We supply robot arms to builders of assembly and packing lines, who bolt them into their own machines. They need a floor-mounted four-axis SCARA robot arm for loads beyond the table-top class. We would take 200 a year.

1. Rated load 20 kg, reach 1,200 mm, vertical stroke 400 mm.
2. Tool speed 11 m/s unladen; 3 m/s with 20 kg at full reach, at any height; vertical speed 900 mm/s.
3. Work 120° to either side of straight ahead, and in to 350 mm from the column's axis.
4. Turn a load of 2 kg m² through 180° in 0.8 s, then rest as long.
5. Tool face at least 340 mm above the mounting face when raised, and level with it when lowered.
6. Return to a taught point within 0.1 mm, approached from the same side.
7. The load must not drop when power fails.
8. Our customers' floor plates have four M12 bolts on 180 x 240 mm and two 8 mm dowels, 244 mm apart across the column's axis.
9. Their tool hubs clamp 38 mm of a 25 h6 shaft with a 16 mm bore.
10. With the arm straight: foot within 320 mm wide, 310 mm behind the column's axis without the mating plug, 1,350 mm high. Mass up to 175 kg.
11. Our cabinet gives four three-phase 220 V servo outputs (11, 6, 4.7 and 2.8 A rated, three times that at peak), 24 V, a brake output and a two-channel stop.
12. Twenty signal cores and three 6 mm air lines for the user, out to the outer arm.
13. Dry indoor use, IP40. Wearing drive parts must be changeable with the arm in place.
14. Works cost aim: 9,000 dollars without the cabinet.

The maker machines, turns, cuts and bends sheet, welds, paints and assembles, and buys castings, forgings, mouldings, extrusions, heat treatment and drive parts from the trade.

**Design reasoning**

**What the load asks of each axis**

The 20 kg load weighs 196 N and puts 20 x 9.81 x 1.2 = 235 N m on the column. With both arms I estimate 700 N m at rest. At 3 m/s and full reach the load needs 3²/1.2 = 7.5 m/s² sideways. Turning 2 kg m² through 180° in 0.8 s takes 4π/0.8² = 19.6 rad/s², so 39 N m.

**1. Two equal arms, to work close in**

Both links are 600 mm. Folded to 150°, they bring the tool to 2 x 600 x cos 75° = 311 mm from the column's axis. Links of 700 and 500 stop at 366 mm and miss the 350 mm asked.

**2. Outer arm on top, for tool height**

The inner arm lies from 417 to 554 mm, and the forearm's underside is at 565. The raised tool face is then at 386 mm and the lowered one at -14. A forearm slung underneath would need its underside at 519 for the 340 mm, which puts the inner arm at 645: a column 228 mm taller.

**3. Shoulder: one bought unit is both gear and bearing**

- A 2 kW motor hangs in the column and drives a 41:1 cycloidal reducer directly. It gives 9.55 x 41 x 0.8 = 313 N m continuously and 930 at peak.
- The reducer's own bearings allow 2,150 N m of tilt. I estimate 1,930 at top speed, unladen and straight.
- A separate slewing ring would add a bearing and two machined seats. The cost aim rules it out.
- Six M12 screws at 45 kN on a 50 mm radius hold 6 x 45 x 0.15 x 50 = 2,025 N m by friction, against the drive's 930 at peak.

**4. Elbow motor at the elbow**

A belt from the base would take the 3.1 kg motor off the arm. That saves 3.1 x 0.6² = 1.1 kg m², against 28.8 for the load alone, and puts a stretching belt between motor and tool. The 1 kW motor therefore sits on a 57:1 cycloidal reducer (412 N m peak).

At 368 and 450 deg/s the two joints give 6.42 x 1.2 + 7.85 x 0.6 = 12.4 m/s at the tool.

**5. Lift beside the quill, not above it**

- A screw in line above the quill adds at least the 400 mm stroke: 1,583 mm against the 1,350 allowed. The screw stands 62 mm behind the quill instead, and a carriage joins them. The tower ends at 1,183.
- The screw is 20 mm across with 20 mm lead, so 1,000 mm/s is 3,000 rpm. A 10 mm lead would need 5,400 rpm for the 900 mm/s asked.
- The 750 W motor drives it 1:1 by belt and gives 2.4 x 2π/0.02 x 0.85 = 640 N continuously, 1,900 at peak.
- Its brake holds 3.2 x 2π/0.02 = 1,005 N. The load and the moving parts, about 26 kg, weigh 255.

**6. A 25 mm quill that hangs half a metre down**

The tool hub fixes the diameter. Lowered, the tool face is 512 mm below the spline nut, and 220 N sideways bends the hollow quill alone by 3 mm. Two 16 mm rods in ball bushings, tied to the quill near its tip, take about a quarter of that force and bring this to about 2.4 mm. They also stop the carriage from turning with the screw.

The wrist bearing allows 156 N m. Lowered, with the load centred at the tool face, 20 kg x 11 m/s² x 0.58 m = 128 N m before the quill's own mass, and under 145 with it. The controller therefore limits sideways acceleration to 36 m/s² raised and 11 lowered. A load that hangs below the tool face needs a lower limit.

**7. Wrist gear round the quill, motor far back**

A hollow 50:1 strain-wave reducer surrounds the quill. Its 400 W motor stands 245 mm from the elbow and drives it by a long belt (40 to 36 teeth, 45:1 in all). The output is 39 N m rated and 98 at peak. The short lift belt runs inside the long belt's loop, so both fit in one forearm 115 mm deep.

**8. Iron where it stands, aluminium where it swings**

- The base is grey iron: cheap, stiff, and it does not move.
- The arms are A356 castings. The inner arm is a closed box, 150 x 137 mm with 11 mm walls. Its casting weighs about 16 kg; in iron it would weigh 43 and take the robot to 182 kg, over the limit.
- The forearm is an open tub, so that belts and reducers go in from above and below. A 19 mm deck closes it and carries the lift.
- The tower's frame is an extruded channel with 4 mm walls. It takes the upper dampers' blow, so the cover can be thin sheet.

**9. Stops for a push, drives for a crash**

Sleeved steel pins meet their stops about one degree beyond ±135° and ±150°. They take 20 J unharmed, which covers an arm pushed by hand. Stops for full speed (about 0.9 kJ at the shoulder) would be far larger, so each drive follows a braking curve that ends at its range. A harder blow bends a replaceable pin, which takes about 300 J at the shoulder and 250 at the elbow. A full-speed crash at the shoulder exceeds that, so the second channel that watches the curve must cut in early enough; its braking distance is still to be worked out and tested.

**10. Cables over the elbow**

Directly coupled motors leave no hole through the joints. The harness rises through a tube behind the column and crosses in a 37 mm conduit to a sloping panel on the forearm. The shoulder motor's two cables go straight through a window into the column.

**Making 200 a year**

- Base, reducer seat, rear box and both arms: sand castings, machined at their seats. Drafted walls and cored openings suit them.
- Deck, tower plate and motor plates: laser blanks, with bored or milled seats.
- Covers: laser-cut sheet, flat, bent or rolled. The elbow cover is vacuum-formed ABS, because an injection mould would cost too much per robot at this volume.
- Adapters, pins, collar and quill housing: turned.
- Motors, reducers, screw, spline, bearings, belts and dampers: bought.

**Assembly and service**

1. Build the shoulder drive on its seat and lower it into the base. Add rear box and riser.
2. Bolt on the inner arm, grease the reducer and cap it.
3. Build the deck with motors, channel, screw, carriage and lift belt. Fit bushings, elbow drive and wrist reducer to the forearm, then bolt the deck on.
4. Thread the wrist belt, tension both belts and close the hatch under the forearm.
5. Feed in quill and rods, fit tie plate and top plate. Run the carriage down and tighten rods and nut where they find their own lines.
6. Lower the forearm onto the arm, bolt it from below, pull the harness, fit the covers and set the shoulder's and elbow's zeros with a flat key.

Before the lift belt comes off, take the load off the tool and let the carriage down onto its bumpers: without the belt nothing holds it. The belt then comes out through the hatch. For the wrist belt the tower cover comes off and the quill is let down 60 mm.

**Check against the brief**

| Need | Verdict |
|---|---|
| 20 kg, 1,200 mm, 400 mm | Met, with the acceleration limits of decision 6 |
| 11 m/s unladen | Met: 12.4 |
| 3 m/s with 20 kg | Met: √(11 x 1.2) = 3.6 with the quill down |
| 900 mm/s vertical | Met: 1,000 |
| ±120°, in to 350 mm | Met: ±135°, 311 mm |
| 180° turn in 0.8 s | Met: 39 N m of 98 at peak; 28 of 39 as a root mean square with the rest |
| Tool heights | Met: 386 mm for 340, and -14 for 0 |
| 0.1 mm return | To be tested |
| Load held without power | Missed: a broken belt lets the load drop; with the belt whole the brake holds 1,005 N against 255 |
| Floor plate, tool hub | Met: holes on 180 x 240 mm, dowels 244 apart; 43 mm of shaft is free for 38 |
| Size | Met: 284 of 320 wide, 280 of 310 behind, about 1,210 of 1,350 high over the conduit |
| Mass | Met: 155 of 175 kg |
| Cabinet outputs, user lines | Met: one motor to each output; 20 cores and three 6 mm lines reach the forearm |
| IP40 | To be tested; gaps round the hood are 0.5 to 0.6 mm |
| Drive parts changed in place | Met for both belts; screw, bushings and reducers to be tested |
| 9,000 dollars | Not costed, which must be done before release; one-unit joints, sand castings and the formed cover serve it |

The lift's brake sits on the motor, so a broken belt lets the load drop. Before release the brake must act on the ball screw itself, close when the belt breaks as well as when power fails, and be shown to catch 20 kg with the belt cut while the lift runs. At rest it has to hold 255 x 0.02/2π = 0.81 N m on the screw; the catch asks more. Still to be worked out are that torque, the brake's place and wiring, a sensor that notices when screw and motor no longer turn together, how its signal cuts the brake's current through the cabinet, and how far the load falls before the brake bites. The model doesn't have this change yet: its brake is still on the motor.

Trade-offs I accept, except where noted:

- Shoulder, elbow and wrist have no brakes, so they can be pushed round without power.
- The elbow's bearing is near its limit at top speed: an estimated 870 of 882 N m. I don't accept this one yet: it must be worked out again from the weighed arm, and the top speed lowered if it comes out higher. At the 11 m/s asked, the centrifugal part falls to (11/12.4)² = 0.79.
- With 20 kg and a bent elbow the shoulder stays under 280 deg/s. The outer arm then pulls 27 kg m x 0.6 m x 4.89² = 387 N m at the elbow, of 412. The 27 kg m is an estimate too, so the same weighing has to confirm the 280.
- With the shoulder 97 to 126° round and the elbow folded 146° or more the same way, the lowered tie plate can reach the rear connectors. The controller must bar that corner, where the tool is behind the column and outside the ±120° asked.
- The lowered quill sways about 2.4 mm under full sideways acceleration and needs time to settle.

design.py (build123d, millimetres) builds the pieces and their assembly, and ends with product, the parts list, where each made piece names the folder of its shop programs. Its other words: bodies: what moves as one, the first standing still; joins: how the copies of a body hold; joints: a tree, each at 0 in the pose drawn; stops: copies that meet at the end of a range; couples: gears, screws, belts and cables; cables: drawn only; order: each copy with the way it comes from, and how far; show: about six seconds of the product at work; stands: false if it is held, hung or bolted down; mounted: what a wall, door or bench holds; carries: the load of its use; yearly: how many are made in a year; spec: the ratings, loads, sizes and flows of such a product; drives: what moves each axis; tools: tool points with their payload; unit: two parts of one bought reducer or screw. Part 1 of 4:

FILE: design.py
"""Four-axis SCARA robot: 600 + 600 mm links, 400 mm stroke, 20 kg rated load."""

from collections import namedtuple
from functools import cache
from math import acos, asin, atan2, cos, degrees, hypot, pi, radians, sin, sqrt, tan

from build123d import *


def polar(pcd, count, start=0.0, centre=(0, 0)):
    turns = [radians(start + 360 * k / count) for k in range(count)]
    return [(centre[0] + pcd / 2 * cos(a), centre[1] + pcd / 2 * sin(a)) for a in turns]


def both_sides(*points):
    return [(x, side * y) for x, y in points for side in (1, -1)]


# ---------------------------------------------------------------- Standards and fits
Metric = namedtuple("Metric", "pitch core clear head counterbore key depth")  # depth: of a blind thread
M = {3: Metric(0.5, 2.5, 3.4, 5.5, 6.5, 2.5, 8), 4: Metric(0.7, 3.3, 4.5, 7, 8, 3, 10), 5: Metric(0.8, 4.2, 5.5, 8.5, 9.5, 4, 13),
     6: Metric(1, 5, 6.6, 10, 11, 5, 15), 8: Metric(1.25, 6.8, 9, 13, 14, 6, 20), 10: Metric(1.5, 8.5, 11, 16, 17.5, 8, 22),
     12: Metric(1.75, 10.2, 13.5, 18, 20, 10, 26)}
Key = namedtuple("Key", "width length in_shaft in_hub")  # DIN 6885 A
KEY_6, KEY_5, SCREW_KEY = Key(6, 25, 3.5, 2.8), Key(5, 20, 3, 2.3), Key(5, 16, 3, 2.3)
Bearing = namedtuple("Bearing", "bore outside width")
B7002, B7004, B6805 = Bearing(15, 32, 9), Bearing(20, 42, 12), Bearing(25, 37, 7)
FIT, LEAD_IN, RUN_GAP = 0.04, 0.5, 0.1  # play of a pilot, chamfer of a seat, gap inside a bought unit
PRESS, SEAT_PLAY = 0.025, 0.2  # an outer ring in aluminium; a spigot in a milled bore
DRAFT, ROOT_R, DRILL_POINT = 1, 2.5, 140
DOWEL, DOWEL_LENGTH, DOWEL_DEPTH = 6, 14, 8  # ISO 2338 6 m6 x 14, pressed to the floor of the tight hole
DOWEL_TIGHT, DOWEL_IN_IRON = 5.98, 5.99
DIAMOND_D, DIAMOND_LAND, DIAMOND_FLANK = 5.97, 1, 30  # a relieved pin's free end: across its two lands, their width, and the slope of the flanks
O_CORD, O_GROOVE, O_LEAD_IN = 2, (3, 1.5), 1
SHEET, BEND_R = 1.52, 1.52
COVER_SCREW, COVER_HOLE = 3, 4

# ---------------------------------------------------------------- Axes
LINK, STROKE, TIP_Z, REAR_REACH = 600, 400, 386, 280
J1_RANGE, J2_RANGE, J4_RANGE = 135, 150, 180
ARM_Z, FORE_Z = 417, 565  # undersides of the two arms
GAUGE_W, GAUGE_DEPTH = 6.35, 4  # at zero, a flat key enters a slot on each side of J1 and of J2
SEAT_GAUGE, SHOULDER_GAUGE, ELBOW_GAUGE, FORE_GAUGE = (-30, 85, 135), (-30, 76, 105), (-LINK, 58, 95), (0, 67, 90)  # x, and from y to y
J1_RATIO, J2_RATIO, WAVE_RATIO, SCREW_LEAD = 41, 57, 50, 20

# ---------------------------------------------------------------- Servo motors, IEC flanges and keyed shafts
Servo = namedtuple("Servo", "side flange body brake encoder pilot pilot_h pcd screw shaft shaft_l collar key plug plugs")
J1_SERVO = Servo(130, 13, 140, 0, 38, 110, 6, 145, 8, 22, 55, 10, KEY_6, 26, (-17, 17))
J2_SERVO = Servo(80, 9, 120, 0, 30, 70, 3, 90, 6, 19, 35, 4, KEY_6, 14, (-9, 9))
J3_SERVO = Servo(80, 10, 100, 40, 30, 70, 3, 90, 6, 19, 35, 4, KEY_6, 14, (-16, 0, 16))
J4_SERVO = Servo(60, 6, 78, 0, 28, 50, 3, 70, 5, 14, 30, 4, KEY_5, 14, (-9, 9))
PLUG_AT, END_SCREW = 0.7, 5  # a plug's mouth as a share of the stator's length; thread in each shaft end

# ---------------------------------------------------------------- Cycloidal reducers; heights from the flange's seat toward the output
Cycloid = namedtuple("Cycloid", "flange flange_h body back front face output pcd screw out_pcd out_screw hub stem pinion seal")
RV80 = Cycloid(189, 24, 160, 35, 32, 39, 135, 174, 8, 100, 12, 40, 24, 87, (55, 8))
RV20 = Cycloid(145, 20, 124, 21, 38, 44, 105, 134, 6, 76, 10, 30, 18, 85, (47, 7))
CASE_SCREWS, OUTPUT_SCREWS, OUTPUT_PILOT, CASE_RIM, CASE_RECESS = 16, 6, 4, 15, 9
CASE_GAP, CASE_RING_Z = 1, 4  # each motor adapter stands off the case and seals on a pilot, whose O-ring lies this far from its end
J1_CASE_RING, J2_CASE_RING = RV80.body - 2 * O_GROOVE[1], RV20.body - 2 * CASE_RIM - 2 * O_GROOVE[1]
SEAL_Z, DRAIN_PLUG, DRAIN_POCKET = 22, 6, (12, 12)  # from the motor's face: the lip seal; the grease outlet's pocket, across and its floor
WASHERS = {12: (13, 24, 2.5), 10: (10.5, 20, 2), 5: (5.3, 10, 1)}  # ISO 7089
BONDED_SEAL, TOOTHED_WASHER = (5.7, 9, 1), (4.3, 8, 0.5)

# ---------------------------------------------------------------- Base
COLUMN_R, COLUMN_WALL, COLUMN_H = 131, 16, 360
FOOT_T, FOOT_X, FOOT_Y, FOOT_NOSE, FOOT_CORNER, FOOT_BLEND = 25, 109, 142, 144, 6, 6
FOOT_HOLES, FOOT_HOLE = both_sides((-90, 120), (90, 120)), 14  # for M12 floor bolts
FOOT_DOWELS, FOOT_DOWEL = both_sides((0, 122)), (8, 8.5)  # 8 H7, 8.5 deep
FOOT_BORE, RIM_BORE, RIM_H = 200, 206, 35
FLOOR_COVER, FLOOR_COVER_SINK, FLOOR_COVER_SCREWS = 221, 5, polar(211, 4, 45)
PAD_X, PAD_W, PAD_Z = 135, 130, 32
REAR_WINDOW, REAR_WINDOW_Z = (60, 170), 195
FRONT_WINDOW, FRONT_WINDOW_Z, WINDOW_R = (136, 230), 175, 12  # passes the J1 motor
HATCH_T, HATCH_Z, HATCH_ANGLE, HATCH_CORNER, HATCH_SCREW_ANGLE, HATCH_SCREW_Z = 1.9, (48, 302), 42, 6, 37, (60, 175, 290)
SEAT_R, SEAT_T, SEAT_TAIL, SEAT_EDGE = 133, 33, 134, 3
SEAT_SPIGOT, SEAT_SPIGOT_H, FLANGE_SINK = 212, 5, 11
SEAT_PCD, SEAT_SCREW, TAIL_SCREW, TAIL_SINK = 238, 10, 6, 7
SEAT_SCREWS, SEAT_DOWEL, TAIL_SCREWS = polar(SEAT_PCD, 8), polar(SEAT_PCD, 1, 157.5), both_sides((121, 55))
BUFFER_R, BUFFER_ANGLE, BUFFER_SIDE, BUFFER_CORNER, BUFFER_H = 116, 32.5, 24, 4, 27
BUFFER_SINK, BUFFER_PLAY, BUFFER_SCREW, BUFFER_THREAD = 5, 0.2, 10, 18  # the pocket takes the blow, and the screw only holds the block down
BUFFERS = [Rot(0, 0, side * BUFFER_ANGLE) * Pos(BUFFER_R, 0, SEAT_T - BUFFER_SINK) for side in (1, -1)]
RV80_Z = COLUMN_H + SEAT_T - FLANGE_SINK
J1_ADAPTER_D, J1_ADAPTER_H, J1_ADAPTER_SINK = 196, 40, 9
J1_MOTOR_Z = COLUMN_H - SEAT_SPIGOT_H - J1_ADAPTER_H
J1_ADAPTER_FLOOR = RV80_Z - RV80.back - J1_MOTOR_Z - CASE_GAP

# ---------------------------------------------------------------- Rear box and riser
BOX_DEPTH, BOX_Z, BOX_CORNER = 93, (32, 390), 6
BOX_WALL, BOX_FRONT, BOX_ROOF, BOX_STOCK, BOX_RIB, BOX_BLEND, BOX_SPOT = 7, 9, 12, 3, (12, 3.5), 3, 13
BOX_SCREWS = [(y, z) for z in (70, 200, 330) for y in (-44, 44)]
BOX_DOWELS = [(-44, 135), (44, 265)]
PLATE_T, PLATE_SCREWS = 4.76, [(y, z) for z in (50, 232, 365) for y in (-56, 56)]
CONNECTOR_Z, CONNECTOR_CUT, CONNECTOR_HOLES = 160, (35, 60), (32, 83)  # heavy connector, size 10B
PLATE_AIR, PLATE_DSUB, ENCODER_DSUB, DSUB_RECESS = [(-32, z) for z in (250, 275, 300)], (30, 275), (-44, 150), (46, 19.05)
PLATE_EARTH, BOX_EARTH, EARTH_SPOT, BATTERY_AT, BATTERY_HOLES = (36, 215), (0, 335), 38, (0, 52), 72
BOX_CLIP, BOX_CLIP_Z, BOX_CLIP_LIFT = (31, 24), 294, 8  # the harness's P-clip: bore and reach
BATTERY_BOARD_AT, BOARD_LIFT = (0, 88), 7
BATTERY_HATCH_AT, BATTERY_HATCH, BATTERY_HATCH_T, BATTERY_WINDOW, BATTERY_CORNER = (0, 74), (102, 76), 3.04, (84, 66), 4
RISER_X, RISER_D, RISER_BORE, RISER_TOP, RISER_SINK = 170, 42, 34, 570, 30
BLOCK_X, BLOCK_W, BLOCK_H, BLOCK_CORNER, BLOCK_EDGE = (-33, 55), 80, 52, 10, 3
BLOCK_SCREWS, BLOCK_SINK, BLOCK_SET_Z = both_sides((0, 30), (42, 28)), 22, (30, 44)
CONDUIT_D, FITTING_THREAD, FITTING_BORE, FITTING_H, GLAND_H = 37, (36, 1.5, 16), 30, 30, 6  # M36 x 1.5 conduit fittings

# ---------------------------------------------------------------- Inner arm; rows: height, shoulder radius, half width, elbow radius
ARM_H, ARM_CREASE, ARM_BLEND, ARM_EDGES = 137, 60, 57, (4, 8)
ARM_ROWS = [(0, 100, 74, 82), (ARM_CREASE, 108, 75.5, 90), (ARM_H, 106.5, 74, 88.5)]
ARM_WALL, ARM_RIBS, ARM_RIB = 11, (-220, -330, -442), (10, 16)  # the last rib backs the flank where the J2 pin lands
SHOULDER_FLOOR, SHOULDER_MOUTH, ELBOW_FLOOR, ELBOW_MOUTH, ELBOW_RIM = 26, 160, 20, 120, 16  # the rim is no thicker than the wall can feed
SHOULDER_FLOOR_X, ELBOW_FLOOR_X = -146, -490
CAP_T, CAP_SCREW, CAP_PLAY = 4.76, 4, 0.6
SHOULDER_CAP, SHOULDER_CAP_PCD, SHOULDER_CAP_SINK = 186, 173, 1.5
ELBOW_CAP, ELBOW_CAP_PCD, ELBOW_CAP_SINK = 146, 133, 5
RV20_H = 11  # the J2 flange's seat above the forearm's underside
ELBOW_FACE = FORE_Z + RV20_H - RV20.face - ARM_Z
ELBOW_RECESS, SPOT_FACE, OUTPUT_SPOT = RV20.body + 4, 2, 26
PIN_D, J1_PIN_X, J1_PIN_L, J2_PIN_X, J2_PIN_L = 24, -120, 21, -180, 35  # over the sleeve; each pin's place, and how far it stands out
PIN_CORE, PIN_TIP, PIN_SOCKET, PIN_SINK, PIN_BOSS = 16, (20, 2), (8, 8), 36, (40, 70)  # seated so deep that a crash bends the pin and spares the casting
PIN_SCREW, PIN_THREAD, PIN_TAPPED, PIN_RELIEF, PIN_CENTRE = 12, 20, 23, (9.4, 3), 3  # the last is the depth of the lathe's centre hole
EYE, EYE_X, EYE_PAD, EYE_PLUG = 12, -126, (30, 24), 10  # two eyebolts stand over the centre of mass, with J2 folded to -150
EYES = both_sides((EYE_X, 46))

# ---------------------------------------------------------------- Forearm; x from J2, heights from its underside
FORE_H, FORE_PARTING, FORE_BLEND, FORE_HALF = 115, 72, 100, 71
FORE_SHOULDER, FORE_DRAFT, FORE_EDGE = 109, 1 / 50, 3  # above this height the hub rounds over to the elbow cover; slope of the flanks there; radius of the lower edge
FORE_ROWS = [(0, 81, 70, 7), (36, 87.5, 71, 2.5), (FORE_PARTING, 89.7, 71.8, 0), (95, 88.6, 71.4, 0),
             *[(z, hub, FORE_HALF + (FORE_H - z) * FORE_DRAFT, 0) for z, hub in ((FORE_SHOULDER, 87.2), (112, 86.3), (114, 84.7), (FORE_H, 82.8))]]  # height, hub radius, half width, nose set back
ROOM_ROWS = [(10, 74, 60, 5), (FORE_H + 10, 77.5, 63, 0)]
HUB_FLOOR, HUB_FLOOR_X, NOSE_FLOOR, FORE_RIBS, FORE_RIB, CAST_STOCK = 36, -84, 28, (-486, -322, -190), (8, 34), 3  # the last rib ties the stop pin's boss to both walls
BELT_WINDOW, BELT_RECESS, BELT_HATCH_X, BELT_HATCH_SINK, BELT_HATCH_PLAY = (292, 80), (316, 112), -362, 4.5, 2
BELT_HATCH_SCREWS = both_sides((-456, 48), (-350, 48), (-236, 48))  # M4, which also hold the casting on the mill
QUILL_X, SCREW_X, J3_X, J4_X = -LINK, -538, -398, -245  # the screw stands between the rods, as near the quill as it can
ROD_D, ROD_BACK, ROD_Y = 16, 61, 46
RODS = both_sides((QUILL_X + ROD_BACK, ROD_Y))
BUSHING, BUSHING_BOSS, ROD_HOLE = (28, 70), (42, 76), 18  # LM16LUU
BELT_WAY = (58, 16)  # across and deep: cut into both bosses round the screw, so that either belt passes its pulley with 10 mm of room
BUSHING_SCREWS, BUSHING_WASHER = both_sides((RODS[0][0] - 13, ROD_Y + 13)), (4.3, 12, 1)
DECK_SCREWS = both_sides((-605, 58), (-492, 54), (-316, 58), (FORE_RIBS[-1], 55))  # the second pair holds the deck down inside the post, where a hex bit on a long bar reaches it from above
DECK_DOWELS, DECK_BOSS = [(-480, 58), (-328, -58)], 18
DECK_BOSSES = [(DECK_SCREWS[0][0], DECK_BOSS, 49), (FORE_RIBS[0], 30, 46), (-299, 84, 52), (DECK_SCREWS[-1][0], DECK_BOSS, 46)]  # x, length, inner face
J2_ADAPTER_D, J2_ADAPTER_FLANGE, J2_ADAPTER_BOSS, J2_ADAPTER_H = 146, 12, 116, 36
J2_ADAPTER_SPIGOT, J2_ADAPTER_PILOT = HUB_FLOOR - RV20_H - RV20.back - CASE_GAP, 8
J2_ADAPTER_END = J2_ADAPTER_H + J2_ADAPTER_SPIGOT + J2_ADAPTER_PILOT
J2_MOTOR_H = HUB_FLOOR + J2_ADAPTER_H
SMALL_EYE, SMALL_PLUG, TOWER_EYE, DECK_EYE = 8, 8, (-480, 0), (-190, -22)  # the forearm is lifted by two eyebolts
STRAP_AT, STRAP_THREAD = (DECK_BOSSES[2][0], FORE_ROWS[2][2], FORE_PARTING), 12  # for the transport bracket that ties the folded forearm to an eyebolt

# ---------------------------------------------------------------- Strain-wave reducer, quill and tie plate
WAVE_FLANGE, WAVE_FLANGE_H, WAVE_BODY, WAVE_H, WAVE_PCD, WAVE_SCREW = 110, 14, 86, 62, 98, 5
WAVE_OUTPUT, WAVE_FACE, WAVE_OUT_PCD, WAVE_BORE = 80, -4, 70, 29
WAVE_HUB, WAVE_HUB_H, WAVE_PILOT, WAVE_IN_PCD = 50, 70, (34, 3), 42
HOUSING_TOP, HOUSING_CONE, HOUSING_BLEND, HOUSING_FLANGE, HOUSING_SLEEVE, HOUSING_SINK = (105, -1.5), -12, 25, (97, -28), (46, -83), 6
SPLINE_NUT, SPLINE_FLANGE, SPLINE_PCD, SPLINE_SINK = (37, 70), (60, 9), 47, 2
QUILL_D, QUILL_BORE, QUILL_TIP = 25, 16, TIP_Z - FORE_Z  # tool end 25 h6
QUILL_FLAT = (1, 5, 35)  # deep, from, to: clocks and retains the tool's hub, and lies along the arm at J4 zero
TIE_H, TIE_T, TIE_NOSE, TIE_EAR = -136, 19, 31, (45, 77, 58, 3)  # ear: from, to, half width, corner
COLLAR_D, COLLAR_H, COLLAR_SCREW_H, COLLAR_SCREW_ANGLE = 30, 33, 26, -155
ROD_SEAT, ROD_SCREW, ROD_CHAMFER, COLLAR_ROOM = 4, 8, 0.5, (32, 12)  # the collar enters the housing when the bumpers give

# ---------------------------------------------------------------- Deck, lift and belts
DECK_T, DECK_HALF, DECK_TAIL, DECK_TAIL_HALF, DECK_QUILL_HOLE = 19.05, FORE_HALF - SHEET, -178, 63, 70
DECK_TOP = FORE_H + DECK_T
J3_WINDOW, J4_WINDOW, WINDOW_CORNER = (86, 84), (76, 64), 6
SLOT_W, J3_SLOT, J4_SLOT, J4_SLACK = 6.35, 14, 19, 2.5  # J4's window and slots reach further forward, so that its belt passes a flange
J3_PLATE, J3_SLOTS, J4_PLATE, J4_SLOTS, MOTOR_PLATE_T = (90, 114), (28, 49), (68, 98), (22, 41), 6.35
Damper = namedtuple("Damper", "d foot height stroke")
LOW_BUMPER, TOP_BUMPER, BUMPER_STUD, BUMPER_AT = Damper(34, 30, 30, 14), Damper(22, 19, 19, 8), (6, 6), (27, 43)
OVERTRAVEL, BUMPER_ROOM = 3, 44  # free at each end of the stroke; across the pocket in which a low bumper swells
LOW_GAP = OVERTRAVEL + LOW_BUMPER.stroke + 1
BUMPERS, BUMPER_SINK = both_sides((QUILL_X + BUMPER_AT[0], BUMPER_AT[1])), LOW_BUMPER.height + OVERTRAVEL - LOW_GAP
CARRIAGE_H, CARRIAGE_T = DECK_TOP + LOW_GAP + STROKE, 31
CARRIAGE_RADII = (36, 24, 15, 32)  # round the quill, each bumper, each rod and the screw
SCREW_D, BALL_NUT, BALL_FLANGE, BALL_PCD = 20, (36, 42), (58, 10, 38), 47
BALL_NUT_SCREWS = both_sides(*[(side * BALL_PCD / 2 * sin(radians(30)), BALL_PCD / 2 * cos(radians(30))) for side in (1, -1)])
NUT_FLOAT, ROD_FLOAT = 1, 0.5  # play in the carriage: the rods and then the nut are tightened with it run down, where they find their own lines
NUT_ROOM, HEAD_ROOM = (38, 11), (11, 6)  # for the nut in the deck and its screw heads in the tower plate, when the bumpers give
Cap = namedtuple("Cap", "bearing proud pcd d body lip_t")  # proud: how far the pair of bearings stands out of its seat
SCREW_CAP, QUILL_CAP = Cap(B7002, 13, 49, 60, 40, 3), Cap(B7004, 2, 55, 66, None, None)
BEARING_CAP_T, BEARING_LIP = 6, 3
CAP_GAP = 0.4  # left under each bearing cap, so that it clamps the outer rings
SCREW_BEARING_H = FORE_H - SCREW_CAP.proud
QUILL_BEARING_H = CARRIAGE_H + CARRIAGE_T + QUILL_CAP.proud - 2 * B7004.width
LOCKNUT_H, LOCKNUT_THREAD = 7, 8
TOWER_PLATE_H, TOWER_PLATE_T, TOWER_PLATE_SINK = CARRIAGE_H + CARRIAGE_T + OVERTRAVEL + TOP_BUMPER.height, 12.7, 6.5
TOP_FLOAT = 1  # the top bearing is pressed to a shoulder in the tower plate; the screw's journal slides in it, with this much free each way
TOWER_PLATE_POCKET, TOWER_PLATE_POCKET_X = (86, 9.5), -612  # across and deep: lightens the nose, which is only a lid
POST_DEPTH, POST_WALL, POST_L = 74, 4, TOWER_PLATE_H - DECK_TOP  # a channel that opens toward the lift; its webs stop 10 short of the carriage
POST_BEAD, POST_TOE, POST_HEEL, POST_EDGE, POST_ROOT = 14, 15, 34, 1, 3  # beads for the screws: thick, wide at a web's tip and in a corner; outer and inner radius
POST_SCREW, POST_THREAD, POST_SINK, POST_DOWEL_Y = 6, 16, 7, (-41, 41)
BELT_PITCH, BELT_W, BELT_BACK, PITCH_LINE = 5, 15, 1.7, 0.57
GROOVE_DEPTH, GROOVE_D, GROOVE_FLANK, GROOVE_TIP_R = 2.2, 3.175, 6, 0.48  # HTD 5M
J3_TEETH, J4_TEETH, WAVE_TEETH, PULLEY_FACE, PULLEY_FLANGE, END_WASHER = 24, 40, 36, 17, (3.5, 2), (5.5, 25, 3)
J3_PULLEY_H = FORE_H - J3_SERVO.shaft_l - 1
J4_PULLEY_H = FORE_H - J4_SERVO.shaft_l - 1
BOARD_T, BATTERY_BOARD, BRAKE_BOARD, BOARD_EDGE = 1.6, (76, 34), (76, 38), 4
BRAKE_BOARD_AT, DECK_EARTHS, CLIP_AT, DECK_CLIP = (-319, 0), [(-341, -50), (J3_X, -58)], (-190, 22), (13, 16)

# ---------------------------------------------------------------- Covers
TOWER_H, TOWER_BACK, TOWER_SEAM = TOWER_PLATE_H + TOWER_PLATE_T, -442, -446
POST_X, POST_FRONT = TOWER_BACK - 8, TOWER_BACK - POST_DEPTH
POST_SCREWS, POST_DOWELS = both_sides((POST_X, 52), (POST_FRONT + POST_BEAD / 2, 61)), [(POST_X, y) for y in POST_DOWEL_Y]  # alike at both ends
SEAM, LOW_SCREW_H = 0.5, FORE_H + DECK_T / 2
NOSE_SCREW_X, POST_SCREW_H = -590, (226, 329, 464, 599)
HOOD_H, HOOD_BACK, HOOD_SLOPE, HOOD_FLANGE, HOOD_ARCH, HOOD_RELIEF = 312, -295, 68, 18, (96, 224), 6
HOOD_EDGE, HOOD_CORNER = 9.5, 4
HOOD_SLIT, HOOD_TAB_HALF = 0.6, 33  # the bend reliefs that lie outside are slits, which keep a 1 mm wire out (IP40)
HOOD_TAB_Y, HOOD_FOOT_HALF, HOOD_FEET = (25, -25), 60, both_sides((-284, 54))  # a tab on the post and two feet on the deck carry the conduit
HOOD_SCREWS = [(-422, HOOD_H - HOOD_EDGE), (-375, HOOD_H - HOOD_EDGE), (HOOD_BACK - HOOD_EDGE, 228)]
PANEL_SCREWS = [(-430, LOW_SCREW_H), (HOOD_BACK - HOOD_EDGE, LOW_SCREW_H)]
TOWER_SCREWS = [(NOSE_SCREW_X, LOW_SCREW_H), (POST_X, LOW_SCREW_H), *[(POST_X, h) for h in POST_SCREW_H], (NOSE_SCREW_X, TOWER_H - TOWER_PLATE_T / 2)]
TOWER_FRONT_SCREWS = [(QUILL_X - FORE_HALF, 0, h) for x, h in TOWER_SCREWS if x == NOSE_SCREW_X]
HOOD_AIR, HOOD_DSUB, AIR_THREAD = [(s, -52) for s in (-22, 0, 22)], (0, 50), 12  # down the slope, across
DSUB_CUT, DSUB_NOSE, DSUB_HOLES = (29, 11.6), (24.8, 8.2), 33.3  # D-sub shell A, rear mounted: the cut-out passes the mating shell
BUTTON_AT, LAMP_AT, BUTTON_THREAD = (-376, -52), (-400, 52), 16
HOOD_EARTH, EARTH_STUD = (-428, -30), (4, 8)  # a flush stud under the paint
ELBOW_COVER_TOP, ELBOW_COVER_R, ELBOW_COVER_WALL, ELBOW_COVER_EDGE = 240, 81, 2.5, 6
ELBOW_SCREW_AT, TAB_END, TAB_H, NOTCH_R = (-272, 109.5), -265, 11.5, 3.175  # each of the cover's two tabs lies in a notch of the forearm's rim
NOTCH_X, NOTCH_Y, NOTCH_H = (HOOD_BACK - NOTCH_R, TAB_END + NOTCH_R), DECK_TAIL_HALF + 0.3, TAB_H + SEAM
ELBOW_COVER_HALF = DECK_TAIL_HALF + ELBOW_COVER_WALL + DECK_T * tan(radians(DRAFT))

ARM, FORE = Pos(0, 0, ARM_Z), Pos(-LINK, 0, FORE_Z)
FLIP = Rot(180, 0, 0)
SLOPE = Location(Plane((HOOD_BACK - HOOD_SLOPE / 2, 0, HOOD_H - HOOD_SLOPE / 2), x_dir=(1, 0, -1), z_dir=(1, 0, 1)))
BACK = Location(Plane((PAD_X + BOX_DEPTH, 0, 0), x_dir=(0, 1, 0), z_dir=(1, 0, 0)))  # the connector plate's inner face
UP = (Align.CENTER, Align.CENTER, Align.MIN)


# ================================================================ Features
def above(points, z):
    """Places on a face that looks up; the Z of a place points out of the metal."""
    return [Pos(x, y, z) for x, y in points]


def below(points, z):
    return [Pos(x, y, z) * FLIP for x, y in points]


def facing(points, normal):
    return [Location(Plane(origin=p, z_dir=normal)) for p in points]


def on_flanks(points, half):
    """Places at (x, height) on both side faces."""
    return [place for side in (1, -1) for place in facing([(x, side * half, h) for x, h in points], (0, side, 0))]


def corners(width, height, centre=(0, 0)):
    return [(centre[0] + i * width / 2, centre[1] + j * height / 2) for i in (-1, 1) for j in (-1, 1)]


def turned(profile):
    """A solid of revolution about Z from (diameter, z) corners."""
    with BuildPart() as part:
        with BuildSketch(Plane.XZ):
            with BuildLine():
                Polyline([(d / 2, z) for d, z in profile], close=True)
            make_face()
        revolve(axis=Axis.Z)
    return part.part


def bore(profile, places):
    """Sinks a hole of this (diameter, depth) profile at each place."""
    cutter = turned([(0, 0), *[(d, -depth) for d, depth in profile], *([(0, -profile[-1][1])] if profile[-1][0] else [])])
    with Locations(*places):
        add(cutter, mode=Mode.SUBTRACT)


def drill_tip(d):
    return d / 2 / tan(radians(DRILL_POINT / 2))


def plain(d, depth):
    return [(d, 0), (d, depth)]


def seat(d, depth):
    return [(d + 2 * LEAD_IN, 0), (d, LEAD_IN), (d, depth)]


def core_depth(m, depth=None):
    return (depth or M[m].depth) + 3 * M[m].pitch


def tapped(m, depth=None):
    depth, core, end = depth or M[m].depth, M[m].core, core_depth(m, depth)
    return [(m, 0), (m, depth), (core, depth), (core, end), (0, end + drill_tip(core))]


def reamed(d=DOWEL, depth=DOWEL_DEPTH):
    return [(d, 0), (d, depth), (d - 0.2, depth), (d - 0.2, depth + 1), (0, depth + 1 + drill_tip(d - 0.2))]


def counterbored(m, sink, through):
    return [(M[m].counterbore, 0), (M[m].counterbore, sink), (M[m].clear, sink), (M[m].clear, through)]


def countersunk(m, through):
    return [(2.25 * m, 0), (M[m].clear, (2.25 * m - M[m].clear) / 2), (M[m].clear, through)]


def disc(d, z0, z1, at=(0, 0), mode=Mode.ADD):
    with Locations((*at, z0)):
        Cylinder(d / 2, z1 - z0, align=UP, mode=mode)


def slab(x0, x1, width, z0, z1, y=0, mode=Mode.ADD):
    with Locations(((x0 + x1) / 2, y, z0)):
        Box(x1 - x0, width, z1 - z0, align=UP, mode=mode)


def hexagon(across, z0, z1, mode=Mode.ADD):
    with BuildSketch(Plane.XY.offset(z0)) as section:
        RegularPolygon(across / 2, 6, major_radius=False)
    extrude(section.sketch, z1 - z0, mode=mode)


def gauge_slot(gauge, z):
    """A mastering slot along Y, from this height up."""
    x, start, end = gauge
    with BuildSketch(Plane.XY.offset(z)) as slot:
        with Locations((x, (start + end) / 2)):
            SlotCenterToCenter(end - start, GAUGE_W, rotation=90)
    extrude(slot.sketch, GAUGE_DEPTH, mode=Mode.SUBTRACT)


def pin_seat(x):
    bore(seat(PIN_CORE, PIN_SINK), below([(x, 0)], 0))
    bore(tapped(PIN_SCREW, PIN_TAPPED), below([(x, 0)], PIN_SINK))


def ring_groove(root, z):
    """For an O-ring round a pilot."""
    with Locations((0, 0, z - O_GROOVE[0] / 2)):
        add(make_ring(root, root + 2 * O_CORD, O_GROOVE[0]), mode=Mode.SUBTRACT)


def dsub_cutout():
    """The window runs out into the two jack posts' holes."""
    with BuildSketch() as cutout:
        RectangleRounded(*DSUB_CUT, 2)
        SlotCenterToCenter(DSUB_HOLES, M[3].clear)
    return cutout.sketch


def blend_roots(core, top):
    """Rounds the edges that the last floor, rib or boss left on a core, below its top."""
    fillet([e for e in core.edges(Select.NEW) if e.center().Z < top - 1], ROOT_R)


def wrapped(circles):
    """The taut outline round (x, y, radius) circles that are listed anticlockwise."""
    pairs = list(zip(circles, circles[1:] + circles[:1]))
    normals = [atan2(b[1] - a[1], b[0] - a[0]) - pi / 2 + asin((a[2] - b[2]) / hypot(b[0] - a[0], b[1] - a[1])) for a, b in pairs]
    rim = lambda c, turn: (c[0] + c[2] * cos(turn), c[1] + c[2] * sin(turn))
    with BuildSketch() as outline:
        with BuildLine():
            for (a, b), before, turn in zip(pairs, normals[-1:] + normals, normals):
                ThreePointArc(rim(a, before), rim(a, before + (turn - before) % (2 * pi) / 2), rim(a, turn))
                Line(rim(a, turn), rim(b, turn))
        make_face()
    return outline.sketch


def link_plan(z, hub, half, blend, end_x, end_hub=None, square=False):
    """A link seen from above: a hub blended into a beam, which ends in a second hub, a round nose or square."""
    def junction(x, radius, way):
        angle = acos((half + blend) / (radius + blend))
        return (x + way * (radius + blend) * sin(angle), half), (x + way * radius * sin(angle), radius * cos(angle))

    across = lambda p: (p[0], -p[1])
    with BuildSketch(Plane.XY.offset(z)) as plan:
        with BuildLine():
            beam, rim = junction(0, hub, -1)
            ThreePointArc(across(rim), (hub, 0), rim)
            RadiusArc(rim, beam, blend)
            RadiusArc(across(beam), across(rim), blend)
            far = (end_x, half)
            if end_hub:
                far, far_rim = junction(end_x, end_hub, 1)
                RadiusArc(far, far_rim, blend)
                RadiusArc(across(far_rim), across(far), blend)
                ThreePointArc(far_rim, (end_x - end_hub, 0), across(far_rim))
            elif square:
                Line(far, across(far))
            else:
                ThreePointArc(far, (end_x - half, 0), across(far))
            Line(beam, far)
            Line(across(far), across(beam))
        make_face()
    return plan.sketch


def upright_window(size, z, x0, x1, taper=0):
    """A round-cornered window that runs along X."""
    with BuildPart() as window:
        with BuildSketch(Plane.YZ.offset(x0)):
            with Locations((0, z)):
                RectangleRounded(*size, WINDOW_R)
        extrude(amount=x1 - x0, taper=taper)
    return window.part


def case_holes(rv):
    return polar(rv.pcd, CASE_SCREWS, 180 / CASE_SCREWS)


def output_holes(rv, centre=(0, 0)):
    return polar(rv.out_pcd, OUTPUT_SCREWS, 30, centre)


def output_dowel(rv, centre=(0, 0)):
    return [(centre[0] + rv.out_pcd / 2, centre[1])]


def motor_holes(servo, centre=(0, 0)):
    return polar(servo.pcd, 4, 45, centre)


def drain_radii(servo):
    """The grease outlet's plug stands beside the motor, and its pocket inside the case's O-ring."""
    return servo.side / 2 + 4, servo.side / 2 - 2.5


def cap_holes(cap, centre=(0, 0)):
    return polar(cap.pcd, 4, 45, centre)


def slot_holes(slots, x=0):
    return corners(2 * slots[0], 2 * slots[1], (x, 0))


def board_holes(size, centre=(0, 0)):
    return corners(size[0] - 2 * BOARD_EDGE, size[1] - 2 * BOARD_EDGE, centre)


def hatch_places(radius):
    turns = [radians(180 + side * HATCH_SCREW_ANGLE) for side in (1, -1)]
    return [place for a in turns for place in facing([(radius * cos(a), radius * sin(a), z) for z in HATCH_SCREW_Z], (cos(a), sin(a), 0))]


def pulley_d(teeth):
    return teeth * BELT_PITCH / pi - 2 * PITCH_LINE


def flange_d(teeth):
    return round(pulley_d(teeth) + 2 * PULLEY_FLANGE[0])


WAVE_HOLES, WAVE_OUT_HOLES, WAVE_IN_HOLES = polar(WAVE_PCD, 8, 22.5), polar(WAVE_OUT_PCD, 8, 22.5), polar(WAVE_IN_PCD, 4, 45)
SPLINE_HOLES = polar(SPLINE_PCD, 4, 45)
BRAKE_BOARD_HOLES = board_holes(BRAKE_BOARD[::-1], BRAKE_BOARD_AT)


# ================================================================ Base
@cache
def base_body(stock=0):
    """The column with its foot and rear pad; stock lies on the faces that are machined."""
    lean = tan(radians(DRAFT))
    with BuildPart() as body:
        with BuildSketch(Plane.XY.offset(-2 * stock - 1)) as foot:
            with BuildLine():
                ThreePointArc((-FOOT_X, -FOOT_Y), (-FOOT_NOSE, 0), (-FOOT_X, FOOT_Y))
                Polyline((-FOOT_X, FOOT_Y), (FOOT_X, FOOT_Y), (FOOT_X + FOOT_Y * lean, 0), (FOOT_X, -FOOT_Y), (-FOOT_X, -FOOT_Y))
            make_face()
            fillet([v for v in foot.vertices() if abs(v.Y) > 1], FOOT_CORNER)
        extrude(amount=2 * FOOT_T)
        with BuildPart(mode=Mode.SUBTRACT):
            with BuildSketch(Plane.YZ):
                Polygon((-2 * FOOT_Y, FOOT_T - FOOT_Y * lean), (0, FOOT_T + FOOT_Y * lean), (2 * FOOT_Y, FOOT_T - FOOT_Y * lean), (0, 4 * FOOT_T), align=None)
            extrude(amount=2 * FOOT_NOSE, both=True)
            with BuildSketch(Plane.XZ):
                with Locations((0, FOOT_T - 1)):
                    Rectangle(COLUMN_R + FOOT_BLEND - 1, FOOT_BLEND + 1, align=Align.MIN)
                with Locations((COLUMN_R + FOOT_BLEND - 0.2, FOOT_T + FOOT_BLEND - 0.5)):
                    Circle(FOOT_BLEND, mode=Mode.SUBTRACT)
            revolve(axis=Axis.Z, mode=Mode.SUBTRACT)
        disc(2 * COLUMN_R, -2 * stock - 1, COLUMN_H + 2 * stock)
        with BuildSketch(Plane.YZ.offset(COLUMN_R - 2 * COLUMN_WALL)):
            top, drop = COLUMN_H + 2 * stock, PAD_W / 2 * lean
            Polygon((-PAD_W / 2, PAD_Z + drop), (0, PAD_Z), (PAD_W / 2, PAD_Z + drop), (PAD_W / 2, top), (-PAD_W / 2, top), align=None)
        extrude(amount=PAD_X + 2 * stock - COLUMN_R + 2 * COLUMN_WALL)
        fillet(body.edges().filter_by(Axis.Z).filter_by(lambda e: COLUMN_R - 2 * COLUMN_WALL < e.center().X < COLUMN_R and e.length > COLUMN_H / 2), FOOT_BLEND)
        if not stock:
            split(bisect_by=Plane.XY)
    return body.part


@cache
def base_room(reach=1):
    """The cored inside with its four openings, which run on past the walls by reach."""
    inside, ease = 2 * (COLUMN_R - COLUMN_WALL), 12
    with BuildPart() as room:
        add(turned([(0, -reach), (FOOT_BORE, -reach), (FOOT_BORE, FOOT_T), (inside, FOOT_T + ease), (inside, COLUMN_H - RIM_H - ease),
                    (RIM_BORE, COLUMN_H - RIM_H), (RIM_BORE, COLUMN_H + reach), (0, COLUMN_H + reach)]))
        fillet(room.edges().filter_by(GeomType.CIRCLE).filter_by(lambda e: e.radius > RIM_BORE / 2 + 1), ease)
        add(upright_window(REAR_WINDOW, REAR_WINDOW_Z, 0, PAD_X + reach))
        add(upright_window(FRONT_WINDOW, FRONT_WINDOW_Z, -COLUMN_R - reach, 0))
    return room.part


def make_base():
    with BuildPart() as base:
        add(base_body())
        add(base_room(), mode=Mode.SUBTRACT)
        bore(seat(SEAT_SPIGOT, SEAT_SPIGOT_H + 1), above([(0, 0)], COLUMN_H))
        bore(tapped(SEAT_SCREW), above(SEAT_SCREWS, COLUMN_H))
        bore(tapped(TAIL_SCREW), above(TAIL_SCREWS, COLUMN_H))
        bore(reamed(DOWEL_IN_IRON), above(SEAT_DOWEL, COLUMN_H))
        bore(plain(FOOT_HOLE, FOOT_T + FOOT_BLEND), below(FOOT_HOLES, 0))
        bore(reamed(*FOOT_DOWEL), below(FOOT_DOWELS, 0))
        bore(plain(FLOOR_COVER + 1, FLOOR_COVER_SINK), below([(0, 0)], 0))
        bore(tapped(COVER_SCREW), below(FLOOR_COVER_SCREWS, FLOOR_COVER_SINK))
        bore(tapped(6), facing([(PAD_X, y, z) for y, z in BOX_SCREWS], (1, 0, 0)))
        bore(reamed(DOWEL_IN_IRON), facing([(PAD_X, y, z) for y, z in BOX_DOWELS], (1, 0, 0)))
        bore(tapped(COVER_SCREW), hatch_places(COLUMN_R))
    return base.part


def floor_cover_outline():
    with BuildSketch() as outline:
        Circle(FLOOR_COVER / 2)
        with Locations(*FLOOR_COVER_SCREWS):
            Circle(COVER_HOLE / 2, mode=Mode.SUBTRACT)
    return outline.sketch


def make_floor_cover():
    with BuildPart() as cover:
        extrude(floor_cover_outline(), HATCH_T)
    return cover.part


def make_service_cover():
    with BuildPart() as cover:
        with BuildSketch(Plane.XZ.rotated((0, 0, 180 - HATCH_ANGLE))):
            with Locations((COLUMN_R, HATCH_Z[0])):
                Rectangle(HATCH_T, HATCH_Z[1] - HATCH_Z[0], align=Align.MIN)
        revolve(axis=Axis.Z, revolution_arc=2 * HATCH_ANGLE)
        fillet(cover.edges().sort_by(SortBy.LENGTH)[:4], HATCH_CORNER)
        bore(plain(COVER_HOLE, 2 * HATCH_T), hatch_places(COLUMN_R + HATCH_T))
    return cover.part


@cache
def seat_body():
    """The round plate with its tail over the rear pad, drafted from the underside."""
    with BuildPart() as body:
        with BuildSketch() as plan:
            Circle(SEAT_R)
            Rectangle(SEAT_TAIL, PAD_W, align=(Align.MIN, Align.CENTER))
            fillet(plan.vertices().filter_by(lambda v: abs(v.Y) > 1 and v.X > SEAT_TAIL - 1), 2 * SEAT_EDGE)
            fillet(plan.vertices().filter_by(lambda v: abs(v.Y) > 1 and 1 < v.X < SEAT_TAIL - 3 * SEAT_EDGE), 2 * SEAT_EDGE)
        extrude(amount=SEAT_T, taper=DRAFT)
        fillet(body.edges().group_by(Axis.Z)[-1], SEAT_EDGE)
    return body.part


def buffer_outline(play=0):
    with BuildSketch() as outline:
        RectangleRounded(BUFFER_SIDE + play, BUFFER_SIDE + play, BUFFER_CORNER)
    return outline.sketch


def make_buffer():
    with BuildPart() as block:
        extrude(buffer_outline(), BUFFER_H)
        bore(counterbored(BUFFER_SCREW, BUFFER_SCREW + 1, BUFFER_H), above([(0, 0)], BUFFER_H))
    return block.part


def make_reducer_seat():
    spigot = SEAT_SPIGOT - SEAT_PLAY
    with BuildPart() as plate:
        add(seat_body())
        add(turned([(0, 0), (spigot, 0), (spigot, LEAD_IN - SEAT_SPIGOT_H), (spigot - 2 * LEAD_IN, -SEAT_SPIGOT_H), (0, -SEAT_SPIGOT_H)]))
        bore(seat(RV80.flange + 1, FLANGE_SINK), above([(0, 0)], SEAT_T))
        bore(seat(RV80.body, SEAT_T), above([(0, 0)], SEAT_T - FLANGE_SINK))
        bore(plain(M[RV80.screw].clear, SEAT_T), above(case_holes(RV80), SEAT_T - FLANGE_SINK))
        bore(counterbored(SEAT_SCREW, SEAT_SCREW + 1, SEAT_T), above(SEAT_SCREWS, SEAT_T))
        bore(counterbored(TAIL_SCREW, TAIL_SINK, SEAT_T), above(TAIL_SCREWS, SEAT_T))
        for place in BUFFERS:
            extrude(place * buffer_outline(BUFFER_PLAY), BUFFER_SINK, mode=Mode.SUBTRACT)
        bore(tapped(BUFFER_SCREW, BUFFER_THREAD), BUFFERS)
        gauge_slot(SEAT_GAUGE, SEAT_T - GAUGE_DEPTH)
        bore(reamed(), below(SEAT_DOWEL, 0))
    return plate.part


def adapter_bore(servo, rv, floor):
    """From the reducer's side to the motor's face: the seat of the lip seal, the neck, and the motor's pilot."""
    seal, neck, recess = rv.seal[0], rv.hub + 6, servo.pilot_h + 1
    return [(seal + 2 * LEAD_IN, floor), (seal, floor - LEAD_IN), (seal, SEAL_Z), (neck, SEAL_Z), (neck, recess),
            (servo.pilot, recess), (servo.pilot, LEAD_IN), (servo.pilot + 2 * LEAD_IN, 0)]


def drain_places(servo, side, floor):
    plug, pocket = drain_radii(servo)
    return below([(side * plug, 0)], 0), above([(side * pocket, 0)], floor)


J1_DRAIN, J2_DRAIN = drain_places(J1_SERVO, -1, J1_ADAPTER_FLOOR), drain_places(J2_SERVO, 1, J2_ADAPTER_END)


def grease_outlet(drain, floor):
    bore(tapped(DRAIN_PLUG), drain[0])
    bore(plain(DRAIN_POCKET[0], floor - DRAIN_POCKET[1]), drain[1])


def j1_adapter_profile():
    d, h = J1_ADAPTER_D, J1_ADAPTER_H
    return [(d - 2, 0), (d, 1), (d, h - 1), (d - 2, h), (RV80.body + 2 * O_LEAD_IN, h), (RV80.body, h - O_LEAD_IN), (RV80.body, J1_ADAPTER_FLOOR),
            *adapter_bore(J1_SERVO, RV80, J1_ADAPTER_FLOOR)]


def make_j1_motor_adapter():
    with BuildPart() as adapter:
        add(turned(j1_adapter_profile()))
        bore(counterbored(RV80.screw, J1_ADAPTER_SINK, J1_ADAPTER_H), below(case_holes(RV80), 0))
        bore(tapped(J1_SERVO.screw), below(motor_holes(J1_SERVO), 0))
        grease_outlet(J1_DRAIN, J1_ADAPTER_FLOOR)
    return adapter.part


def j2_adapter_profile():
    """The spigot enters the forearm; the pilot on it centres the motor in the case, and carries the O-ring."""
    d, boss, spigot, pilot, h = J2_ADAPTER_D, J2_ADAPTER_BOSS, RV20.body - SEAT_PLAY, RV20.body - 2 * CASE_RIM - FIT, J2_ADAPTER_H
    step, end, flange = h + J2_ADAPTER_SPIGOT, J2_ADAPTER_END, h - J2_ADAPTER_FLANGE
    return [(boss - 2, 0), (boss, 1), (boss, flange), (d - 1, flange), (d, flange + 0.5), (d, h - 0.5), (d - 1, h), (spigot, h),
            (spigot, step - LEAD_IN), (spigot - 2 * LEAD_IN, step), (pilot, step), (pilot, end - LEAD_IN), (pilot - 2 * LEAD_IN, end), *adapter_bore(J2_SERVO, RV20, end)]


def make_j2_motor_adapter():
    with BuildPart() as adapter:
        add(turned(j2_adapter_profile()))
        ring_groove(J2_CASE_RING, J2_ADAPTER_END - CASE_RING_Z)
        bore(plain(M[RV20.screw].clear, J2_ADAPTER_FLANGE), above(case_holes(RV20), J2_ADAPTER_H))
        bore(tapped(J2_SERVO.screw), below(motor_holes(J2_SERVO), 0))
        grease_outlet(J2_DRAIN, J2_ADAPTER_END)
    return adapter.part


@cache
def box_body(stock=0):
    """The rear box's outside as cast, with stock on its roof and, if asked, on its front and mouth."""
    low, high, lean = BOX_Z[0], BOX_Z[1] + BOX_STOCK, tan(radians(DRAFT))
    with BuildPart() as body:
        with BuildSketch(Plane.YZ.offset(BOX_DEPTH + stock)):
            with Locations((0, (low + high) / 2)):
                RectangleRounded(PAD_W + 2 * stock * lean, high - low + 2 * stock * lean, BOX_CORNER + stock * lean)
        extrude(amount=-BOX_DEPTH - 2 * stock, taper=DRAFT)
    return body.part

@cache
def box_room():
    """The cored tub, less a rib for each screw of the connector plate, with its window into the base."""
    floor, ceiling, (rib, rib_r) = BOX_Z[0] + BOX_WALL, BOX_Z[1] - BOX_ROOF, BOX_RIB
    with BuildPart() as room:
        with BuildSketch(Plane.YZ.offset(BOX_DEPTH + BOX_STOCK)) as mouth:
            with Locations((0, (floor + ceiling) / 2)):
                Rectangle(PAD_W - 2 * BOX_WALL, ceiling - floor)
            for y, z in PLATE_SCREWS:
                in_corner = (z > ceiling - 2 * rib) - (z < floor + 2 * rib)
                with Locations((y + (rib if y > 0 else -rib), z + in_corner * rib)):
                    RectangleRounded(3 * rib, rib + 2 * rib * abs(in_corner), rib_r, mode=Mode.SUBTRACT)
            fillet([v for v in mouth.vertices() if abs(v.X) > PAD_W / 2 - BOX_WALL - 0.1 or not floor + 0.1 < v.Y < ceiling - 0.1], BOX_BLEND + 1)
        extrude(amount=BOX_FRONT - BOX_DEPTH - BOX_STOCK, taper=DRAFT)
        fillet(room.edges().group_by(Axis.X)[0], BOX_BLEND - 1)
        add(upright_window(REAR_WINDOW, REAR_WINDOW_Z, BOX_FRONT, -BOX_STOCK - 1, 2 * DRAFT))
    return room.part


def make_rear_box():
    riser = RISER_X - PAD_X
    with BuildPart() as box:
        add(box_body())
        add(box_room(), mode=Mode.SUBTRACT)
        split(bisect_by=Plane.XY.offset(BOX_Z[1]), keep=Keep.BOTTOM)
        bore([(BOX_SPOT, 0), (BOX_SPOT, SPOT_FACE), (M[6].clear, SPOT_FACE), (M[6].clear, BOX_FRONT)], facing([(BOX_FRONT, y, z) for y, z in BOX_SCREWS], (1, 0, 0)))
        bore(plain(DOWEL, BOX_FRONT), facing([(0, y, z) for y, z in BOX_DOWELS], (-1, 0, 0)))
        bore(tapped(4), facing([(BOX_DEPTH, y, z) for y, z in PLATE_SCREWS], (1, 0, 0)))
        bore([(EARTH_SPOT, 0), (EARTH_SPOT, SPOT_FACE), (4, SPOT_FACE), (4, BOX_FRONT)], facing([(BOX_FRONT, *BOX_EARTH)], (1, 0, 0)))
        bore(plain(4, BOX_FRONT), facing([(BOX_FRONT, -BOX_CLIP[1], BOX_CLIP_Z)], (1, 0, 0)))
        bore(seat(RISER_BORE, BOX_ROOF + BOX_STOCK), above([(riser, 0)], BOX_Z[1]))
        bore(plain(5, BOX_ROOF + BOX_STOCK), above([(riser + x, y) for x, y in BLOCK_SCREWS], BOX_Z[1]))
    return box.part


def dsub_holes():
    return [(side * DSUB_HOLES / 2, 0) for side in (-1, 1)]


CONNECTOR_SCREWS = corners(*CONNECTOR_HOLES, (0, CONNECTOR_Z))
BATTERY_SCREWS = [(BATTERY_AT[0] + s * BATTERY_HOLES / 2, BATTERY_AT[1]) for s in (-1, 1)]
BATTERY_BOARD_HOLES = board_holes(BATTERY_BOARD, BATTERY_BOARD_AT)
BATTERY_HATCH_SCREWS = corners((BATTERY_HATCH[0] + BATTERY_WINDOW[0]) / 2, BATTERY_WINDOW[1], BATTERY_HATCH_AT)


def connector_plate_outline():
    with BuildSketch() as outline:
        with Locations((0, sum(BOX_Z) / 2)):
            RectangleRounded(PAD_W, BOX_Z[1] - BOX_Z[0], BOX_CORNER)
        with Locations((0, CONNECTOR_Z)):
            RectangleRounded(*CONNECTOR_CUT, 2, mode=Mode.SUBTRACT)
        with Locations(BATTERY_HATCH_AT):
            RectangleRounded(*BATTERY_WINDOW, BATTERY_CORNER, mode=Mode.SUBTRACT)
        with Locations(PLATE_DSUB, ENCODER_DSUB):
            add(dsub_cutout(), rotation=90, mode=Mode.SUBTRACT)
        for d, points in ((M[4].clear + 0.5, PLATE_SCREWS), (AIR_THREAD + 0.4, PLATE_AIR)):
            with Locations(*points):
                Circle(d / 2, mode=Mode.SUBTRACT)
    return outline.sketch


def make_connector_plate():
    with BuildPart() as plate:
        extrude(connector_plate_outline(), PLATE_T)
        with BuildSketch():
            with Locations(PLATE_DSUB, ENCODER_DSUB):
                SlotOverall(*DSUB_RECESS, rotation=90)
        extrude(amount=PLATE_T - SHEET, mode=Mode.SUBTRACT)  # leaves the wall that a D-sub mates through
        bore(plain(4, PLATE_T), above([*CONNECTOR_SCREWS, PLATE_EARTH], PLATE_T))
        bore(plain(COVER_SCREW, PLATE_T), above(BATTERY_HATCH_SCREWS, PLATE_T))
    return plate.part


def battery_hatch_outline():
    with BuildSketch() as outline:
        with Locations(BATTERY_HATCH_AT):
            RectangleRounded(*BATTERY_HATCH, BATTERY_CORNER)
        with Locations(*BATTERY_HATCH_SCREWS):
            Circle(COVER_HOLE / 2, mode=Mode.SUBTRACT)
    return outline.sketch


def make_battery_hatch():
    """Comes out with the cell and its board on a slack lead, and leaves the connectors alone."""
    with BuildPart() as hatch:
        extrude(battery_hatch_outline(), BATTERY_HATCH_T)
        bore(plain(3, BATTERY_HATCH_T), above(BATTERY_SCREWS + BATTERY_BOARD_HOLES, BATTERY_HATCH_T))
    return hatch.part


def block_outline():
    (front, back), heel, half = BLOCK_X, BLOCK_CORNER, BLOCK_W / 2
    return wrapped([(front + half, 0, half), (back - heel, heel - half, heel), (back - heel, half - heel, heel)])


def make_riser_block():
    with BuildPart() as block:
        extrude(block_outline(), BLOCK_H)
        fillet(block.edges().group_by(Axis.Z)[-1], BLOCK_EDGE)
        bore(seat(RISER_D, RISER_SINK) + [(RISER_BORE, RISER_SINK), (RISER_BORE, BLOCK_H)], above([(0, 0)], BLOCK_H))
        bore(counterbored(5, BLOCK_SINK, BLOCK_H), above(BLOCK_SCREWS, BLOCK_H))
        bore(plain(6, BLOCK_X[1] - RISER_BORE / 2), facing([(BLOCK_X[1], 0, z) for z in BLOCK_SET_Z], (1, 0, 0)))
    return block.part


RISER_L = RISER_TOP - BOX_Z[1] - BLOCK_H + RISER_SINK


def make_riser():
    d, (thread, _, depth) = RISER_D - FIT, FITTING_THREAD
    with BuildPart() as riser:
        add(turned([(RISER_BORE + 2, 0), (d - 2, 0), (d, 1), (d, RISER_SINK), (RISER_D, RISER_SINK), (RISER_D, RISER_L), (thread, RISER_L),
                    (thread, RISER_L - depth), (RISER_BORE, RISER_L - depth), (RISER_BORE, 1)]))
    return riser.part


# ================================================================ Inner arm
def arm_loft(wall, edges):
    inset = {0: wall, ARM_H: -wall}
    with BuildPart() as body:
        loft([link_plan(z + inset.get(z, 0), hub - wall, half - wall, ARM_BLEND + wall, -LINK, elbow - wall) for z, hub, half, elbow in ARM_ROWS], ruled=True)
        fillet(body.edges().group_by(Axis.Z)[0], edges[0])
        fillet(body.edges().group_by(Axis.Z)[-1], edges[1])
    return body.part


@cache
def arm_body():
    return arm_loft(0, ARM_EDGES)


@cache
def arm_room(reach=1):
    """The cored inside, less its floors, ribs, pad and boss, with a mouth at each hub that runs on by reach."""
    (thick, high), half = ARM_RIB, ARM_ROWS[0][2] - ARM_WALL
    with BuildPart() as room:
        add(arm_loft(ARM_WALL, (5, 5)))
        for x0, x1, z0, z1 in ((SHOULDER_FLOOR_X, LINK, 0, SHOULDER_FLOOR + SPOT_FACE), (-2 * LINK, ELBOW_FLOOR_X, ELBOW_FACE - ELBOW_FLOOR - SPOT_FACE, ARM_H),
                               (-2 * LINK, ELBOW_FLOOR_X, 0, ELBOW_RIM), (EYE_X - EYE_PAD[0] / 2, EYE_X + EYE_PAD[0] / 2, ARM_H - EYE_PAD[1], ARM_H)):
            slab(x0, x1, LINK, z0, z1, mode=Mode.SUBTRACT)
            blend_roots(room, ARM_H)
        disc(PIN_BOSS[0], 0, PIN_BOSS[1], (J1_PIN_X, 0), Mode.SUBTRACT)
        blend_roots(room, ARM_H)
        for x in ARM_RIBS:
            with BuildSketch(Plane.YZ.offset(x)):
                with Locations((0, ARM_H / 2)):
                    Rectangle(4 * half, 2 * ARM_H)
                    RectangleRounded(2 * (half - high), ARM_H - 2 * (ARM_WALL + high), high, mode=Mode.SUBTRACT)
            extrude(amount=thick / 2, both=True, mode=Mode.SUBTRACT)
            blend_roots(room, ARM_H)
        disc(SHOULDER_MOUTH, ARM_H / 2, ARM_H + reach)
        disc(ELBOW_MOUTH, -reach, ARM_H / 2, (-LINK, 0))
    return room.part


def cap_screws(pcd, x=0):
    return polar(pcd, 6, 0, (x, 0))


def make_inner_arm():
    elbow, ceiling = (-LINK, 0), ELBOW_FACE - ELBOW_FLOOR
    with BuildPart() as arm:
        add(arm_body())
        add(arm_room(), mode=Mode.SUBTRACT)
        # Shoulder: pilot, screws and dowel for the reducer's output, grease way, cap, stop pin, eyebolts and mastering slot
        bore(seat(RV80.output, OUTPUT_PILOT), below([(0, 0)], 0))
        bore(plain(M[RV80.out_screw].clear, SHOULDER_FLOOR), above(output_holes(RV80), SHOULDER_FLOOR))
        bore(plain(OUTPUT_SPOT, SPOT_FACE), above(output_holes(RV80) + [(0, 0)], SHOULDER_FLOOR + SPOT_FACE))
        bore(plain(6, SHOULDER_FLOOR), above([(0, 0)], SHOULDER_FLOOR))
        bore(reamed(DOWEL_TIGHT), below(output_dowel(RV80), OUTPUT_PILOT))
        bore(plain(SHOULDER_CAP + CAP_PLAY, SHOULDER_CAP_SINK), above([(0, 0)], ARM_H))
        bore(plain(CAP_SCREW, ARM_WALL), above(cap_screws(SHOULDER_CAP_PCD), ARM_H - SHOULDER_CAP_SINK))
        pin_seat(J1_PIN_X)
        bore(plain(EYE, EYE_PAD[1]), above(EYES, ARM_H))
        gauge_slot(SHOULDER_GAUGE, 0)
        # Elbow: the same, with the reducer sunk into the top and the cap underneath
        bore(seat(ELBOW_RECESS, ARM_H - ELBOW_FACE - OUTPUT_PILOT), above([elbow], ARM_H))
        bore(seat(RV20.output, OUTPUT_PILOT), above([elbow], ELBOW_FACE + OUTPUT_PILOT))
        bore(plain(M[RV20.out_screw].clear, ELBOW_FLOOR), below(output_holes(RV20, elbow), ceiling))
        bore(plain(OUTPUT_SPOT, SPOT_FACE), below(output_holes(RV20, elbow) + [elbow], ceiling - SPOT_FACE))
        bore(plain(6, ELBOW_FLOOR), below([elbow], ceiling))
        bore(reamed(DOWEL_TIGHT), above(output_dowel(RV20, elbow), ELBOW_FACE))
        bore(plain(ELBOW_CAP + CAP_PLAY, ELBOW_CAP_SINK), below([elbow], 0))
        bore(plain(CAP_SCREW, ELBOW_RIM), below(cap_screws(ELBOW_CAP_PCD, -LINK), ELBOW_CAP_SINK))
        gauge_slot(ELBOW_GAUGE, ARM_H - GAUGE_DEPTH)
    return arm.part


def arm_cap(d, pcd):
    with BuildPart() as cap:
        disc(d, 0, CAP_T)
        bore(countersunk(CAP_SCREW, CAP_T), above(cap_screws(pcd), CAP_T))
    return cap.part


def make_shoulder_cap():
    return arm_cap(SHOULDER_CAP, SHOULDER_CAP_PCD)


def make_elbow_cap():
    return arm_cap(ELBOW_CAP, ELBOW_CAP_PCD)


def pin_profile(length):
    """From the thread's end to the tip, which keeps the sleeve on; z = 0 is the shoulder."""
    core, (tip, tip_t), end = PIN_CORE - FIT, PIN_TIP, PIN_SINK + length
    return [(PIN_SCREW - 3, -PIN_THREAD), (PIN_SCREW, 1.5 - PIN_THREAD), (PIN_SCREW, 0), (core - 2 * LEAD_IN, 0), (core, LEAD_IN), (core, end - tip_t),
            (tip, end - tip_t), (tip, end - LEAD_IN), (tip - 2 * LEAD_IN, end)]


def stop_pin(length):
    end, (key, socket), (root, relief) = PIN_SINK + length, PIN_SOCKET, PIN_RELIEF
    with BuildPart() as pin:
        add(turned([(0, PIN_CENTRE - PIN_THREAD), (2 * PIN_CENTRE * tan(radians(30)), -PIN_THREAD), *pin_profile(length), (0, end)]))
        with Locations((0, 0, -relief)):
            add(make_ring(root, PIN_CORE, relief), mode=Mode.SUBTRACT)
        bore(plain(key, socket + 1) + [(0, socket + 1 + drill_tip(key))], above([(0, 0)], end))
        hexagon(key + RUN_GAP, end - socket, end, Mode.SUBTRACT)
    return pin.part
